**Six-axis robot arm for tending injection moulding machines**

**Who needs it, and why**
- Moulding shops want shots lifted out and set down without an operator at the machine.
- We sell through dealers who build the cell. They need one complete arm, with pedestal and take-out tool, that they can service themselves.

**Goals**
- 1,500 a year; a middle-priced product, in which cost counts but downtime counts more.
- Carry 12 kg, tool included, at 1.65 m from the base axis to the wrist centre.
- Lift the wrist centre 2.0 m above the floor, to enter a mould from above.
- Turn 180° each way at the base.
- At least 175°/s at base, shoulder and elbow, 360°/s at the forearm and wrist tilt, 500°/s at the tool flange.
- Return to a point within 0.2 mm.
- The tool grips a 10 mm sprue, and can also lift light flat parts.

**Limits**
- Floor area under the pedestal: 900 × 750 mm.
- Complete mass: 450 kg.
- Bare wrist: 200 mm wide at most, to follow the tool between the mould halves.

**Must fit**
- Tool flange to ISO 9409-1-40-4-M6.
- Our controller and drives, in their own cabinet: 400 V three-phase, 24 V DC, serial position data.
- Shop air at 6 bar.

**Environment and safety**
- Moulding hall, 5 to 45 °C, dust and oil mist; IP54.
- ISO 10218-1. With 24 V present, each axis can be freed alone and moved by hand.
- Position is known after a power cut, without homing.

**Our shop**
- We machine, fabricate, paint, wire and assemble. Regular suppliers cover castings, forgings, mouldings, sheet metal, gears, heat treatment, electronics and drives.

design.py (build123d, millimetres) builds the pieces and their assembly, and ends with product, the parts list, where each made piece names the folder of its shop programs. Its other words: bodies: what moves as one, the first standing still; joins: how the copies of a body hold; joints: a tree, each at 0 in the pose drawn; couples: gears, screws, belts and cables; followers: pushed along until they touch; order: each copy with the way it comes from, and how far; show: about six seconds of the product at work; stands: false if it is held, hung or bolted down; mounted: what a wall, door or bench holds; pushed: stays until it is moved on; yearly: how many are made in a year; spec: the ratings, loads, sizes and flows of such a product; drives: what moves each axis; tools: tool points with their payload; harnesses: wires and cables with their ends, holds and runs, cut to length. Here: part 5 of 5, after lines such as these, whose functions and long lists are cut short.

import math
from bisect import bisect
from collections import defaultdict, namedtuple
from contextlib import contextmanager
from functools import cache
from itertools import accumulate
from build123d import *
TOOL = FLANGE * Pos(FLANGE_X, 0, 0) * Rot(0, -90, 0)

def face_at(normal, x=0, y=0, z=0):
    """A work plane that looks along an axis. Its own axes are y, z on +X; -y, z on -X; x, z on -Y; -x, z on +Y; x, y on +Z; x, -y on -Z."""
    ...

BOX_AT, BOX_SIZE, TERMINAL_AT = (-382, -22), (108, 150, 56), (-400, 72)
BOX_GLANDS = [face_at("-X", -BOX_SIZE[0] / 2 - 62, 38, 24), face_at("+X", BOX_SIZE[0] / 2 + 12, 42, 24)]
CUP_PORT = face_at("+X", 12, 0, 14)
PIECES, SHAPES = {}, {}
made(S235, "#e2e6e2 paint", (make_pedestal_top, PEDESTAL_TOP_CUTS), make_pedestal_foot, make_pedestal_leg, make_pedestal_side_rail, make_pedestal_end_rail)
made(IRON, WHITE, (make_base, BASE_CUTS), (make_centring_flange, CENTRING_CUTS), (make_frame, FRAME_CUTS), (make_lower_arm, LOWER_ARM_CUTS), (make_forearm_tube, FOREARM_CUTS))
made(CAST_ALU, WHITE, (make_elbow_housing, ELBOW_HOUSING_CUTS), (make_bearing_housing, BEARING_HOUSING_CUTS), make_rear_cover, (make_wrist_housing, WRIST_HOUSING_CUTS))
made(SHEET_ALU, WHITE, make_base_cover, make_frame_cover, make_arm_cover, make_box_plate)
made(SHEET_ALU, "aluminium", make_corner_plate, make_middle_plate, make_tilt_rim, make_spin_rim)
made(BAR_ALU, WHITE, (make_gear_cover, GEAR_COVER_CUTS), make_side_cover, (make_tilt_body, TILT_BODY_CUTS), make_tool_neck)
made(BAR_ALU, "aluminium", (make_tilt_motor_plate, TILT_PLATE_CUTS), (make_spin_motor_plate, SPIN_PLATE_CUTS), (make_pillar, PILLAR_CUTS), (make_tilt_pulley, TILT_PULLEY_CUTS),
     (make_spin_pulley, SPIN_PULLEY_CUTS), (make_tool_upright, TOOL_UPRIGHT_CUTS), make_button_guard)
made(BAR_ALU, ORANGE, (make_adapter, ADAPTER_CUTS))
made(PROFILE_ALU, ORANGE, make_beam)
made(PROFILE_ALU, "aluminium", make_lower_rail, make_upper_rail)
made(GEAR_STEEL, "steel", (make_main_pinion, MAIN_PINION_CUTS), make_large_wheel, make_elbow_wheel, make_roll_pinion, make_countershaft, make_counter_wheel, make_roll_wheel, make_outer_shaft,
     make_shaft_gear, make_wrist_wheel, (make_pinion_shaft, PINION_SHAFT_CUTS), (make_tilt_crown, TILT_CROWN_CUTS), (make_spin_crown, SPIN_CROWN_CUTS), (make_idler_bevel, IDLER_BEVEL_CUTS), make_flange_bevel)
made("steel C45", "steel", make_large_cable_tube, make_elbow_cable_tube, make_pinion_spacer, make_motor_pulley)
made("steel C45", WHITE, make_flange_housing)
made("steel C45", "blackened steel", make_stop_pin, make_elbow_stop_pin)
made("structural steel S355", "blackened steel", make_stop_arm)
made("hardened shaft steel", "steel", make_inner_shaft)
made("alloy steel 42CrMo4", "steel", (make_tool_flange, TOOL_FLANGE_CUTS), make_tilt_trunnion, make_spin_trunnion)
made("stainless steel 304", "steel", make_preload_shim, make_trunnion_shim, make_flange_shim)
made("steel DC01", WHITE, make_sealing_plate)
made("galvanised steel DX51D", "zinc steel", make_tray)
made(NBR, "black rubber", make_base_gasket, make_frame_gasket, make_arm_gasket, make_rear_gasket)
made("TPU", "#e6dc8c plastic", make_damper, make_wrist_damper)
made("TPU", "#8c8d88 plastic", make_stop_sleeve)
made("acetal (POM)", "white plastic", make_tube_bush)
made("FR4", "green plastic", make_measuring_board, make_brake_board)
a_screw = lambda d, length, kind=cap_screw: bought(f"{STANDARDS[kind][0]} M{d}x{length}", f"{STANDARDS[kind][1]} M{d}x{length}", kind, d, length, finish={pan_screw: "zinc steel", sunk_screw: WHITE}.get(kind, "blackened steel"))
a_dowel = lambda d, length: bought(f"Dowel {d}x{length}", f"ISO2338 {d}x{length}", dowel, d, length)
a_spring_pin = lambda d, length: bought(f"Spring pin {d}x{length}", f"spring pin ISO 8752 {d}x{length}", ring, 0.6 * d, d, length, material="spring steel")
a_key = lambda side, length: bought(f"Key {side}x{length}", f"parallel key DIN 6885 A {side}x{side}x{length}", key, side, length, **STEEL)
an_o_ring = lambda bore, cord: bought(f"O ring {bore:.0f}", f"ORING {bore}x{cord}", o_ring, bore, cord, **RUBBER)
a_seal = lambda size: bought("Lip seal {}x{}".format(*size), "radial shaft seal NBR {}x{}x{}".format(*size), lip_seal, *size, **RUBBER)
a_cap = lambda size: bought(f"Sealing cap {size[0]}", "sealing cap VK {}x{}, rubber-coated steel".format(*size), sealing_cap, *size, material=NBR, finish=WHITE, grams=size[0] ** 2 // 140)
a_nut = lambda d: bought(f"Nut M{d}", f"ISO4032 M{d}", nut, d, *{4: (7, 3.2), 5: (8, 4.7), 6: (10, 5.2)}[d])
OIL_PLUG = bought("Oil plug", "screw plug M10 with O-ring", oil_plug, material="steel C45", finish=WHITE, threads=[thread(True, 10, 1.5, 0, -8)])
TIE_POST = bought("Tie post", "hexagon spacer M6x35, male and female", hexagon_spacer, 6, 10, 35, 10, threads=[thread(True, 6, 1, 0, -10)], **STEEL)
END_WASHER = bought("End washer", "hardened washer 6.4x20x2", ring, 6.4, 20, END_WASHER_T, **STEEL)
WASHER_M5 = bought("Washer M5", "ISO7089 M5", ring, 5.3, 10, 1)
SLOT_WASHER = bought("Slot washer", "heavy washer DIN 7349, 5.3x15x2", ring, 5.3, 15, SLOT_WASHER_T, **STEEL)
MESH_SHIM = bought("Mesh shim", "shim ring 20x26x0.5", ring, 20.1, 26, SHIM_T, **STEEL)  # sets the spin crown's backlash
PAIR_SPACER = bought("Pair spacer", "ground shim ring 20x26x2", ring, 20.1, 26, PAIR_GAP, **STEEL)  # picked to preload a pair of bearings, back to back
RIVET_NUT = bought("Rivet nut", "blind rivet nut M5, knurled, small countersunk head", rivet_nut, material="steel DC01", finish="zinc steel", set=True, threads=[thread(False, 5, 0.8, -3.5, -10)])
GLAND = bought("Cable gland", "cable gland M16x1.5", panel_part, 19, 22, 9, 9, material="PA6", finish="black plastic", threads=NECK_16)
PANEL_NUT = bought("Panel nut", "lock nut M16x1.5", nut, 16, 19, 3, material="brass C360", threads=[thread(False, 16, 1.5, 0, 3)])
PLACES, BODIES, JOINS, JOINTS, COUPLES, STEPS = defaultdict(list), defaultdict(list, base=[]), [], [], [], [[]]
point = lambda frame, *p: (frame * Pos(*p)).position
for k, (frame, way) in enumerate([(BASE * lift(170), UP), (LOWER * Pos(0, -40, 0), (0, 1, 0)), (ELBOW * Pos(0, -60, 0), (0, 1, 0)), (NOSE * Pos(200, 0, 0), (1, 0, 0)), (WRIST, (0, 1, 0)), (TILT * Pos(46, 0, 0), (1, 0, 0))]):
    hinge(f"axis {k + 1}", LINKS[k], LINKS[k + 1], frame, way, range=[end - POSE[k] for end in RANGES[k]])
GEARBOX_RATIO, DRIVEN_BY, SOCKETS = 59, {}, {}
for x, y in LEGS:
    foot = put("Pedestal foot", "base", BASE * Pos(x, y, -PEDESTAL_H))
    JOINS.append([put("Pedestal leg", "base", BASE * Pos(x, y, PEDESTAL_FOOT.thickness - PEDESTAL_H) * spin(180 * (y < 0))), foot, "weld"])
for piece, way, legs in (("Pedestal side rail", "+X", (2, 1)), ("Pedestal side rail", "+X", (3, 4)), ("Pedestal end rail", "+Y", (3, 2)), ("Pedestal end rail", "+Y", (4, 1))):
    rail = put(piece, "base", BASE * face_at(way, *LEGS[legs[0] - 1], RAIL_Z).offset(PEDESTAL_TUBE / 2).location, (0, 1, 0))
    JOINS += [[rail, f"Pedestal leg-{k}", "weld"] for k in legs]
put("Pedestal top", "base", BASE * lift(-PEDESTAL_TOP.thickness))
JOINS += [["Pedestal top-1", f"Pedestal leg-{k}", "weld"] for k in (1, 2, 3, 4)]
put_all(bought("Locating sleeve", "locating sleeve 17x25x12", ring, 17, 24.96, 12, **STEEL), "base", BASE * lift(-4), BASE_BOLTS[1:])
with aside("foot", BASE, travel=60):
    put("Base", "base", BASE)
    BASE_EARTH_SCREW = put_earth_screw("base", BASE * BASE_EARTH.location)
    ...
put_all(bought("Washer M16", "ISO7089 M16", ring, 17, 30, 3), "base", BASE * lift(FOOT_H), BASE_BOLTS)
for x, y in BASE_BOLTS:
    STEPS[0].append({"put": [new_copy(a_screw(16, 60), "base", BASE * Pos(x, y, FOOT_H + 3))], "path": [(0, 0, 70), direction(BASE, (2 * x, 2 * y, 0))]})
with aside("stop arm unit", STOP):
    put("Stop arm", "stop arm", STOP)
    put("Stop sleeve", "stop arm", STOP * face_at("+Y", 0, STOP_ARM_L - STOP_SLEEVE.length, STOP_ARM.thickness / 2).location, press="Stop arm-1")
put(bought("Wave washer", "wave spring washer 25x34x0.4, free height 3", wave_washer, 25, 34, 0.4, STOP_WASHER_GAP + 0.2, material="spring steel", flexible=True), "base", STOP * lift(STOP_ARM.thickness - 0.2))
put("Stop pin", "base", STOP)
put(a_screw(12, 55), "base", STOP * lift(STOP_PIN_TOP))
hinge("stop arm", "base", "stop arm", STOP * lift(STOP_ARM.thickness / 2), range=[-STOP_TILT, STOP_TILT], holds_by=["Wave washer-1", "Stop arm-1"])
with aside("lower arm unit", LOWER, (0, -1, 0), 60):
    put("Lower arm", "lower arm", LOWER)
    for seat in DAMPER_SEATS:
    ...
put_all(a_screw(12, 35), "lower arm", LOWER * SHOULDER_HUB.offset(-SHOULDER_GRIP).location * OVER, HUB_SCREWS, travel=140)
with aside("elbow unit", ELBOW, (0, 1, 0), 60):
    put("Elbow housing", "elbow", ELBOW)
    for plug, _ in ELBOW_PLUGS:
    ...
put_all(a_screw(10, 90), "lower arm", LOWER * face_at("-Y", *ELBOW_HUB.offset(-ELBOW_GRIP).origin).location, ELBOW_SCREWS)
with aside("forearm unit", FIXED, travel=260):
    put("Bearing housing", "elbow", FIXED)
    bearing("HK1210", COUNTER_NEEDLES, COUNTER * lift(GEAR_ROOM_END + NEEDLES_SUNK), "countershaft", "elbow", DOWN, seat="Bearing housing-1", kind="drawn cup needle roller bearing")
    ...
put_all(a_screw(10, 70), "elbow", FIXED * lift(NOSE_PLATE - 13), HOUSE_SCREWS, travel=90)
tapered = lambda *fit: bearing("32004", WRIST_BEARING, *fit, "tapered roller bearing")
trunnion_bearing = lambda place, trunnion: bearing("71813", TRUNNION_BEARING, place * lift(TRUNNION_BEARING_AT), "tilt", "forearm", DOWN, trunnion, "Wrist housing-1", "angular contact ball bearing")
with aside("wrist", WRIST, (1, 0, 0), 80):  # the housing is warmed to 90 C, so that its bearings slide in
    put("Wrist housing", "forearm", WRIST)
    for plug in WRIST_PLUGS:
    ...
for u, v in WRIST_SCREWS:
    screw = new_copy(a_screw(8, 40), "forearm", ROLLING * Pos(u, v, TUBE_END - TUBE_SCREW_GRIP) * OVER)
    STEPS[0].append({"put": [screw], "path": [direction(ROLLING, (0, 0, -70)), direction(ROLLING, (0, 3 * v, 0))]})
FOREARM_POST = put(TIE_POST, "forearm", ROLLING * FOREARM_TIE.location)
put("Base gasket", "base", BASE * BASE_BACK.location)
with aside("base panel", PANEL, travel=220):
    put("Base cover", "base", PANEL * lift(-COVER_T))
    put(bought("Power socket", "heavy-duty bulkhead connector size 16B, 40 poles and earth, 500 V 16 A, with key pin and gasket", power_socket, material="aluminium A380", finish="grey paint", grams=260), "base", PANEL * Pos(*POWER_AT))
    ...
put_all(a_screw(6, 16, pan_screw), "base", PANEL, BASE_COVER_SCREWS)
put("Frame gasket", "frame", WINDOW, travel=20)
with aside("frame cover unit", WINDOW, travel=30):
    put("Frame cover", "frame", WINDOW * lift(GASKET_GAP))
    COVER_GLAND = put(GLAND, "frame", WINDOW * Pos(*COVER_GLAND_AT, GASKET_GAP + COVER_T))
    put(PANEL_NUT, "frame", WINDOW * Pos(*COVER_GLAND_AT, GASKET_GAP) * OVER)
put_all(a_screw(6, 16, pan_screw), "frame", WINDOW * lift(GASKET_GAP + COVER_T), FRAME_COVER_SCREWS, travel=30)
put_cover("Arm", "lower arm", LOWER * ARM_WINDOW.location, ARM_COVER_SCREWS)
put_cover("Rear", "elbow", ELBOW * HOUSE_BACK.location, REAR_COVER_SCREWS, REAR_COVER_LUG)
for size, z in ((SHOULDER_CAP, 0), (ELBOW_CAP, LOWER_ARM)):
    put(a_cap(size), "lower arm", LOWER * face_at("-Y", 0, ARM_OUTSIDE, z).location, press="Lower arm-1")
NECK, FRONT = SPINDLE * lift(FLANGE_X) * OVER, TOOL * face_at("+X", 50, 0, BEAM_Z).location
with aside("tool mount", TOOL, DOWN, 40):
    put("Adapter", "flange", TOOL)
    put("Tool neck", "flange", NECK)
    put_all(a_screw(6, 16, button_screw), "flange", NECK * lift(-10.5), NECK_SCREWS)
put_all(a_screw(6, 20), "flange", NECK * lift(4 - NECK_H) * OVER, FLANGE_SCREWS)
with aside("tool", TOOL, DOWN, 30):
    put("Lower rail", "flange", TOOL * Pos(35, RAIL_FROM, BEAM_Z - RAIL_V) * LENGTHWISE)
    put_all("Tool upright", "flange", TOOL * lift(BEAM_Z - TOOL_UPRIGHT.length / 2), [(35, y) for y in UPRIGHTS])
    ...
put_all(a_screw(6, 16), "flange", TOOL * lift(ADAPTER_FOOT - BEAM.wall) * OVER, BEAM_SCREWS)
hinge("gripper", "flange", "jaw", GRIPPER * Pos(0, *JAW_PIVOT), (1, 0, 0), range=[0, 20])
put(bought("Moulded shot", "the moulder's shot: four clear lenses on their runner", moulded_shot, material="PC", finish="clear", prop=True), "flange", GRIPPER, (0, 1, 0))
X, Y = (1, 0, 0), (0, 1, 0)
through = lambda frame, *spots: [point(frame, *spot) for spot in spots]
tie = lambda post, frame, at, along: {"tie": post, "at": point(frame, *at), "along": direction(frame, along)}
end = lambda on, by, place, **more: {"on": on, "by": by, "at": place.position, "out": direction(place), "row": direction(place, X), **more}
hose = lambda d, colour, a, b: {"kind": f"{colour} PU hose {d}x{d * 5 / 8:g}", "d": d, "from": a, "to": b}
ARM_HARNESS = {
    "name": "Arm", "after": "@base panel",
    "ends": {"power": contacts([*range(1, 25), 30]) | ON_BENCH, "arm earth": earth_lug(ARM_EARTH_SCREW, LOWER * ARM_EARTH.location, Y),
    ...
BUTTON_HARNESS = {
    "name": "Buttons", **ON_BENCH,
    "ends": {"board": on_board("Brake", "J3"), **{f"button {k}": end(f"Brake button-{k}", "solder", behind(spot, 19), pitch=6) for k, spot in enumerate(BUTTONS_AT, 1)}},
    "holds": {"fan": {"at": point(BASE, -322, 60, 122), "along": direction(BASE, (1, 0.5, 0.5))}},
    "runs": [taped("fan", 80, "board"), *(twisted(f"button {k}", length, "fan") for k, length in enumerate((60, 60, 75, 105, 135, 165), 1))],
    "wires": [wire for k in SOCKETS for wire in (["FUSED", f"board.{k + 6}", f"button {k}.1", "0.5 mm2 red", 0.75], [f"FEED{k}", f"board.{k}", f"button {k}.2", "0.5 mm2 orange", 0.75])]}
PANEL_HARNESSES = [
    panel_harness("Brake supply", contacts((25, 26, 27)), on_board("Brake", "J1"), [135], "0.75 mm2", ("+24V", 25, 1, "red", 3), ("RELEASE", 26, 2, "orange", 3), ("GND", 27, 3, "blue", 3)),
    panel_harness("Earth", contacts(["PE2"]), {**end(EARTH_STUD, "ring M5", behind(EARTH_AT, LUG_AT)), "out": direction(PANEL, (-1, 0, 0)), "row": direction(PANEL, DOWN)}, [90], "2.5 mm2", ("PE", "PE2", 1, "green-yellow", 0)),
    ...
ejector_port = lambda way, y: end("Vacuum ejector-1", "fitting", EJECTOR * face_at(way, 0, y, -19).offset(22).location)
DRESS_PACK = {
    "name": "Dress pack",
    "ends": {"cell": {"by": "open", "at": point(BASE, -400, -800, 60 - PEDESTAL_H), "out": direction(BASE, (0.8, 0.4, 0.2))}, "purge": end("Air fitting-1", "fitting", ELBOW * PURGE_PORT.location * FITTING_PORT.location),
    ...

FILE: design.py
TOOL_HARNESSES = [
    {"name": "Vacuum switch", "ends": {"a": end("Junction box-1", "lead", BOX * BOX_GLANDS[0].location), "b": end("Vacuum ejector-1", "lead", EJECTOR * face_at("-Z", z=-26).location)},
     "holds": {"top": tie("Upper rail-1", TOOL, (56, -668, -25), Y), "bottom": tie("Lower rail-1", TOOL, (56, -668, -177), Y)},
     "runs": [["a", 190, "top"], ["top", 245, point(TOOL, 66, -742, -101), "bottom"], ["bottom", 185, point(TOOL, 58, -590, -150), "b"]], "cables": [{"kind": "grey 4x0.5 cable", "d": 10, "from": "a", "to": "b", "amps": 0.2}]},
    {"name": "Sensor block", "ends": {"a": end("Terminal block-1", "lead", FRONT * Pos(*TERMINAL_AT, 3) * face_at("+X", 44, 0, 12).location),
                                      "b": end("Junction box-1", "lead", BOX * face_at("+Y", 44, BOX_SIZE[1] / 2, 32).location)},
     "runs": [["a", 135, *through(FRONT, (-305, 88, 20), (-322, 104, 32)), "b"]], "cables": [{"kind": "grey 6x0.14 cable", "d": 4, "from": "a", "to": "b", "amps": 0.1}]},
    *({"name": f"Vacuum {k + 1}", "ends": {"a": ejector_port("-X", y), "b": end(f"Suction cup-{k + 1}", "fitting", CUPS[k] * CUP_PORT.location)},
       "runs": [["a", length, *through(TOOL, *way), "b"]], "cables": [hose(4, "blue", "a", "b")]}
      for k, (y, length, *way) in enumerate([(20, 255, (-45, -590, -115), (-15, -665, -140)), (-20, 185, (-35, -610, -36), (-15, -660, -48)), (7, 330, (-40, -600, -90), (0, -740, -135)), (-7, 300, (-30, -610, -82), (4, -740, -64))]))]
HARNESSES = [ARM_HARNESS, BUTTON_HARNESS, *PANEL_HARNESSES, DRESS_PACK, *TOOL_HARNESSES]


def copies(name):
    maker, *sizes = SHAPES[name]
    shape = maker(*sizes)
    return [place * shape for place in PLACES[name]]


if __name__ == "__main__":
    assembly = Compound(children=[
        *copies("Pedestal top"),  # Pedestal top
        *copies("Pedestal foot"),  # Pedestal foot
        *copies("Pedestal leg"),  # Pedestal leg
        *copies("Pedestal side rail"),  # Pedestal side rail
        *copies("Pedestal end rail"),  # Pedestal end rail
        *copies("Base"),  # Base
        *copies("Centring flange"),  # Centring flange
        *copies("Frame"),  # Frame
        *copies("Lower arm"),  # Lower arm
        *copies("Forearm tube"),  # Forearm tube
        *copies("Elbow housing"),  # Elbow housing
        *copies("Bearing housing"),  # Bearing housing
        *copies("Rear cover"),  # Rear cover
        *copies("Wrist housing"),  # Wrist housing
        *copies("Base cover"),  # Base cover
        *copies("Frame cover"),  # Frame cover
        *copies("Arm cover"),  # Arm cover
        *copies("Box plate"),  # Box plate
        *copies("Corner plate"),  # Corner plate
        *copies("Middle plate"),  # Middle plate
        *copies("Tilt rim"),  # Tilt rim
        *copies("Spin rim"),  # Spin rim
        *copies("Gear cover"),  # Gear cover
        *copies("Side cover"),  # Side cover
        *copies("Tilt body"),  # Tilt body
        *copies("Tool neck"),  # Tool neck
        *copies("Tilt motor plate"),  # Tilt motor plate
        *copies("Spin motor plate"),  # Spin motor plate
        *copies("Pillar"),  # Pillar
        *copies("Tilt pulley"),  # Tilt pulley
        *copies("Spin pulley"),  # Spin pulley
        *copies("Tool upright"),  # Tool upright
        *copies("Button guard"),  # Button guard
        *copies("Adapter"),  # Adapter
        *copies("Beam"),  # Beam
        *copies("Lower rail"),  # Lower rail
        *copies("Upper rail"),  # Upper rail
        *copies("Main pinion"),  # Main pinion
        *copies("Large wheel"),  # Large wheel
        *copies("Elbow wheel"),  # Elbow wheel
        *copies("Roll pinion"),  # Roll pinion
        *copies("Countershaft"),  # Countershaft
        *copies("Counter wheel"),  # Counter wheel
        *copies("Roll wheel"),  # Roll wheel
        *copies("Outer shaft"),  # Outer shaft
        *copies("Shaft gear"),  # Shaft gear
        *copies("Wrist wheel"),  # Wrist wheel
        *copies("Pinion shaft"),  # Pinion shaft
        *copies("Tilt crown"),  # Tilt crown
        *copies("Spin crown"),  # Spin crown
        *copies("Idler bevel"),  # Idler bevel
        *copies("Flange bevel"),  # Flange bevel
        *copies("Large cable tube"),  # Large cable tube
        *copies("Elbow cable tube"),  # Elbow cable tube
        *copies("Pinion spacer"),  # Pinion spacer
        *copies("Motor pulley"),  # Motor pulley
        *copies("Flange housing"),  # Flange housing
        *copies("Stop pin"),  # Stop pin
        *copies("Elbow stop pin"),  # Elbow stop pin
        *copies("Stop arm"),  # Stop arm
        *copies("Inner shaft"),  # Inner shaft
        *copies("Tool flange"),  # Tool flange
        *copies("Tilt trunnion"),  # Tilt trunnion
        *copies("Spin trunnion"),  # Spin trunnion
        *copies("Preload shim"),  # Preload shim
        *copies("Trunnion shim"),  # Trunnion shim
        *copies("Flange shim"),  # Flange shim
        *copies("Sealing plate"),  # Sealing plate
        *copies("Tray"),  # Tray
        *copies("Base gasket"),  # Base gasket
        *copies("Frame gasket"),  # Frame gasket
        *copies("Arm gasket"),  # Arm gasket
        *copies("Rear gasket"),  # Rear gasket
        *copies("Damper"),  # Damper
        *copies("Wrist damper"),  # Wrist damper
        *copies("Stop sleeve"),  # Stop sleeve
        *copies("Tube bush"),  # Tube bush
        *copies("Measuring board"),  # Measuring board
        *copies("Brake board"),  # Brake board
        *copies("Air fitting"),  # Air fitting
        *copies("Battery"),  # Battery
        *copies("Bearing 32004 inner"),  # Bearing 32004 inner
        *copies("Bearing 32004 outer"),  # Bearing 32004 outer
        *copies("Bearing 32912 inner"),  # Bearing 32912 inner
        *copies("Bearing 32912 outer"),  # Bearing 32912 outer
        *copies("Bearing 6001 inner"),  # Bearing 6001 inner
        *copies("Bearing 6001 outer"),  # Bearing 6001 outer
        *copies("Bearing 6800 inner"),  # Bearing 6800 inner
        *copies("Bearing 6800 outer"),  # Bearing 6800 outer
        *copies("Bearing 6805 inner"),  # Bearing 6805 inner
        *copies("Bearing 6805 outer"),  # Bearing 6805 outer
        *copies("Bearing 6806 inner"),  # Bearing 6806 inner
        *copies("Bearing 6806 outer"),  # Bearing 6806 outer
        *copies("Bearing 7004 inner"),  # Bearing 7004 inner
        *copies("Bearing 7004 outer"),  # Bearing 7004 outer
        *copies("Bearing 71813 inner"),  # Bearing 71813 inner
        *copies("Bearing 71813 outer"),  # Bearing 71813 outer
        *copies("Bearing HK1210 inner"),  # Bearing HK1210 inner
        *copies("Bearing HK1210 outer"),  # Bearing HK1210 outer
        *copies("Bearing shim"),  # Bearing shim
        *copies("Brake button"),  # Brake button
        *copies("Button screw M3x6"),  # Button screw M3x6
        *copies("Button screw M6x16"),  # Button screw M6x16
        *copies("Cable gland"),  # Cable gland
        *copies("Cap screw M10x30"),  # Cap screw M10x30
        *copies("Cap screw M10x40"),  # Cap screw M10x40
        *copies("Cap screw M10x70"),  # Cap screw M10x70
        *copies("Cap screw M10x90"),  # Cap screw M10x90
        *copies("Cap screw M12x35"),  # Cap screw M12x35
        *copies("Cap screw M12x40"),  # Cap screw M12x40
        *copies("Cap screw M12x50"),  # Cap screw M12x50
        *copies("Cap screw M12x55"),  # Cap screw M12x55
        *copies("Cap screw M16x60"),  # Cap screw M16x60
        *copies("Cap screw M3x6"),  # Cap screw M3x6
        *copies("Cap screw M4x12"),  # Cap screw M4x12
        *copies("Cap screw M4x40"),  # Cap screw M4x40
        *copies("Cap screw M5x10"),  # Cap screw M5x10
        *copies("Cap screw M5x12"),  # Cap screw M5x12
        *copies("Cap screw M5x16"),  # Cap screw M5x16
        *copies("Cap screw M5x20"),  # Cap screw M5x20
        *copies("Cap screw M5x25"),  # Cap screw M5x25
        *copies("Cap screw M6x12"),  # Cap screw M6x12
        *copies("Cap screw M6x16"),  # Cap screw M6x16
        *copies("Cap screw M6x20"),  # Cap screw M6x20
        *copies("Cap screw M6x55"),  # Cap screw M6x55
        *copies("Cap screw M8x25"),  # Cap screw M8x25
        *copies("Cap screw M8x35"),  # Cap screw M8x35
        *copies("Cap screw M8x40"),  # Cap screw M8x40
        *copies("Countersunk screw M4x12"),  # Countersunk screw M4x12
        *copies("Dowel 6x12"),  # Dowel 6x12
        *copies("Dowel 6x20"),  # Dowel 6x20
        *copies("Dowel 6x30"),  # Dowel 6x30
        *copies("Dowel 6x55"),  # Dowel 6x55
        *copies("Elbow gearbox case"),  # Elbow gearbox case
        *copies("Elbow gearbox input"),  # Elbow gearbox input
        *copies("Elbow gearbox output"),  # Elbow gearbox output
        *copies("Elbow motor rotor"),  # Elbow motor rotor
        *copies("Elbow motor stator"),  # Elbow motor stator
        *copies("End washer"),  # End washer
        *copies("Gripper body"),  # Gripper body
        *copies("Gripper jaw"),  # Gripper jaw
        *copies("Junction box"),  # Junction box
        *copies("Key 3x10"),  # Key 3x10
        *copies("Key 4x12"),  # Key 4x12
        *copies("Key 4x28"),  # Key 4x28
        *copies("Key 5x10"),  # Key 5x10
        *copies("Key 5x20"),  # Key 5x20
        *copies("Key 6x32"),  # Key 6x32
        *copies("Lip seal 10x17"),  # Lip seal 10x17
        *copies("Lip seal 25x33"),  # Lip seal 25x33
        *copies("Lip seal 28x38"),  # Lip seal 28x38
        *copies("Lip seal 30x42"),  # Lip seal 30x42
        *copies("Lip seal 45x58"),  # Lip seal 45x58
        *copies("Lip seal 65x80"),  # Lip seal 65x80
        *copies("Lip seal 70x90"),  # Lip seal 70x90
        *copies("Locating sleeve"),  # Locating sleeve
        *copies("Main gearbox case"),  # Main gearbox case
        *copies("Main gearbox input"),  # Main gearbox input
        *copies("Main gearbox output"),  # Main gearbox output
        *copies("Main motor rotor"),  # Main motor rotor
        *copies("Main motor stator"),  # Main motor stator
        *copies("Mesh shim"),  # Mesh shim
        *copies("Moulded shot"),  # Moulded shot
        *copies("Nut M4"),  # Nut M4
        *copies("Nut M5"),  # Nut M5
        *copies("Nut M6"),  # Nut M6
        *copies("O ring 114"),  # O ring 114
        *copies("O ring 134"),  # O ring 134
        *copies("O ring 172"),  # O ring 172
        *copies("O ring 41"),  # O ring 41
        *copies("O ring 74"),  # O ring 74
        *copies("O ring 80"),  # O ring 80
        *copies("Oil plug"),  # Oil plug
        *copies("Pair spacer"),  # Pair spacer
        *copies("Pan screw M6x16"),  # Pan screw M6x16
        *copies("Panel nut"),  # Panel nut
        *copies("Power socket"),  # Power socket
        *copies("Rivet nut"),  # Rivet nut
        *copies("Roll motor rotor"),  # Roll motor rotor
        *copies("Roll motor stator"),  # Roll motor stator
        *copies("Sealing cap 120"),  # Sealing cap 120
        *copies("Sealing cap 180"),  # Sealing cap 180
        *copies("Sealing cap 68"),  # Sealing cap 68
        *copies("Set screw M5x16"),  # Set screw M5x16
        *copies("Set screw M5x6"),  # Set screw M5x6
        *copies("Set screw M6x8"),  # Set screw M6x8
        *copies("Signal socket"),  # Signal socket
        *copies("Slot washer"),  # Slot washer
        *copies("Spin belt"),  # Spin belt
        *copies("Spring pin 3x12"),  # Spring pin 3x12
        *copies("Spring pin 3x18"),  # Spring pin 3x18
        *copies("Spring pin 6x24"),  # Spring pin 6x24
        *copies("Standoff"),  # Standoff
        *copies("Suction cup"),  # Suction cup
        *copies("Terminal block"),  # Terminal block
        *copies("Tie post"),  # Tie post
        *copies("Tilt belt"),  # Tilt belt
        *copies("Toothed washer"),  # Toothed washer
        *copies("V ring 112"),  # V ring 112
        *copies("V ring 135"),  # V ring 135
        *copies("Vacuum ejector"),  # Vacuum ejector
        *copies("Warning plate"),  # Warning plate
        *copies("Washer M16"),  # Washer M16
        *copies("Washer M5"),  # Washer M5
        *copies("Washer M6"),  # Washer M6
        *copies("Wave washer"),  # Wave washer
        *copies("Wrist motor rotor"),  # Wrist motor rotor
        *copies("Wrist motor stator"),  # Wrist motor stator
    ])

# Rated, peak and speed at the joint. Rated: 7.6 Nm x 177 and 3.8 Nm x 152 at 80%, 1.27 Nm x 40 at 90% and x 43 at 85%.
# The controller holds every peak, and axis 6 (1.27 Nm x 29) throughout, to what gears and keys bear.
RATINGS = {1: (1075, 2100, 175), 2: (1075, 2100, 175), 3: (460, 950, 175), 4: (46, 130, 360), 5: (46, 110, 360), 6: (20, 36, 500)}
product = {
    "name": "Six-axis industrial robot, 12 kg at 1.65 m, with pedestal and take-out tool",
    "yearly": 1500,
    "pieces": PIECES,
    "bodies": BODIES,
    "joins": JOINS,
    "joints": JOINTS,
    "couples": COUPLES,
    "followers": [{"joint": "stop arm", "between": ["Stop arm-1", "Frame-1"], "pushed": True}],
    # Motor 6 turns with axis 4 as well as with axis 5
    "drives": [*({"joint": f"axis {axis}", "by": DRIVEN_BY[axis], "rated": rated, "peak": peak, "speed": speed, "brake": True, **({"with": f"axis {axis - 1}"} if axis > 4 else {})}
                 for axis, (rated, peak, speed) in RATINGS.items()),
               {"joint": "gripper", "by": GRIPPER_PARTS, "rated": 4, "peak": 4, "speed": 200}],
    "tools": [{"on": "Tool flange-1", "at": TOOL.position, "payload_kg": 12}],
    "harnesses": HARNESSES,
    "order": STEPS[0],
    "show": [{"move": {"axis 6": -22}, "seconds": 0.6},
             {"move": {"axis 1": 60, "axis 2": 36, "axis 3": -52, "axis 5": 16}, "seconds": 1.2},
             {"move": {"axis 2": 48, "axis 3": -44, "axis 5": -4}, "seconds": 0.6},
             {"move": {"gripper": 18}, "seconds": 0.2},
             {"move": {"gripper": 0}, "seconds": 0.2},
             {"move": {"axis 2": 36, "axis 3": -52, "axis 5": 16}, "seconds": 0.6},
             {"move": {"axis 1": -50, "axis 2": 60, "axis 3": -50, "axis 5": -100}, "seconds": 1.4},
             {"move": {"axis 3": -54, "axis 4": -50, "axis 5": -67, "axis 6": -62}, "seconds": 0.9},
             {"move": {f"axis {axis}": 0 for axis in RATINGS}, "seconds": 1.4}],
    "stands": False,
    "mounted": [f"Pedestal foot-{k}" for k in (1, 2, 3, 4)],
    # The arm's 272 kg, with an estimated 123 kg of pedestal and 6 kg of tool.
    "spec": {"grams": 401000, "volts": 400, "ip": 54, "mates": [["Tool flange-1", "PCD 40"]]},
}
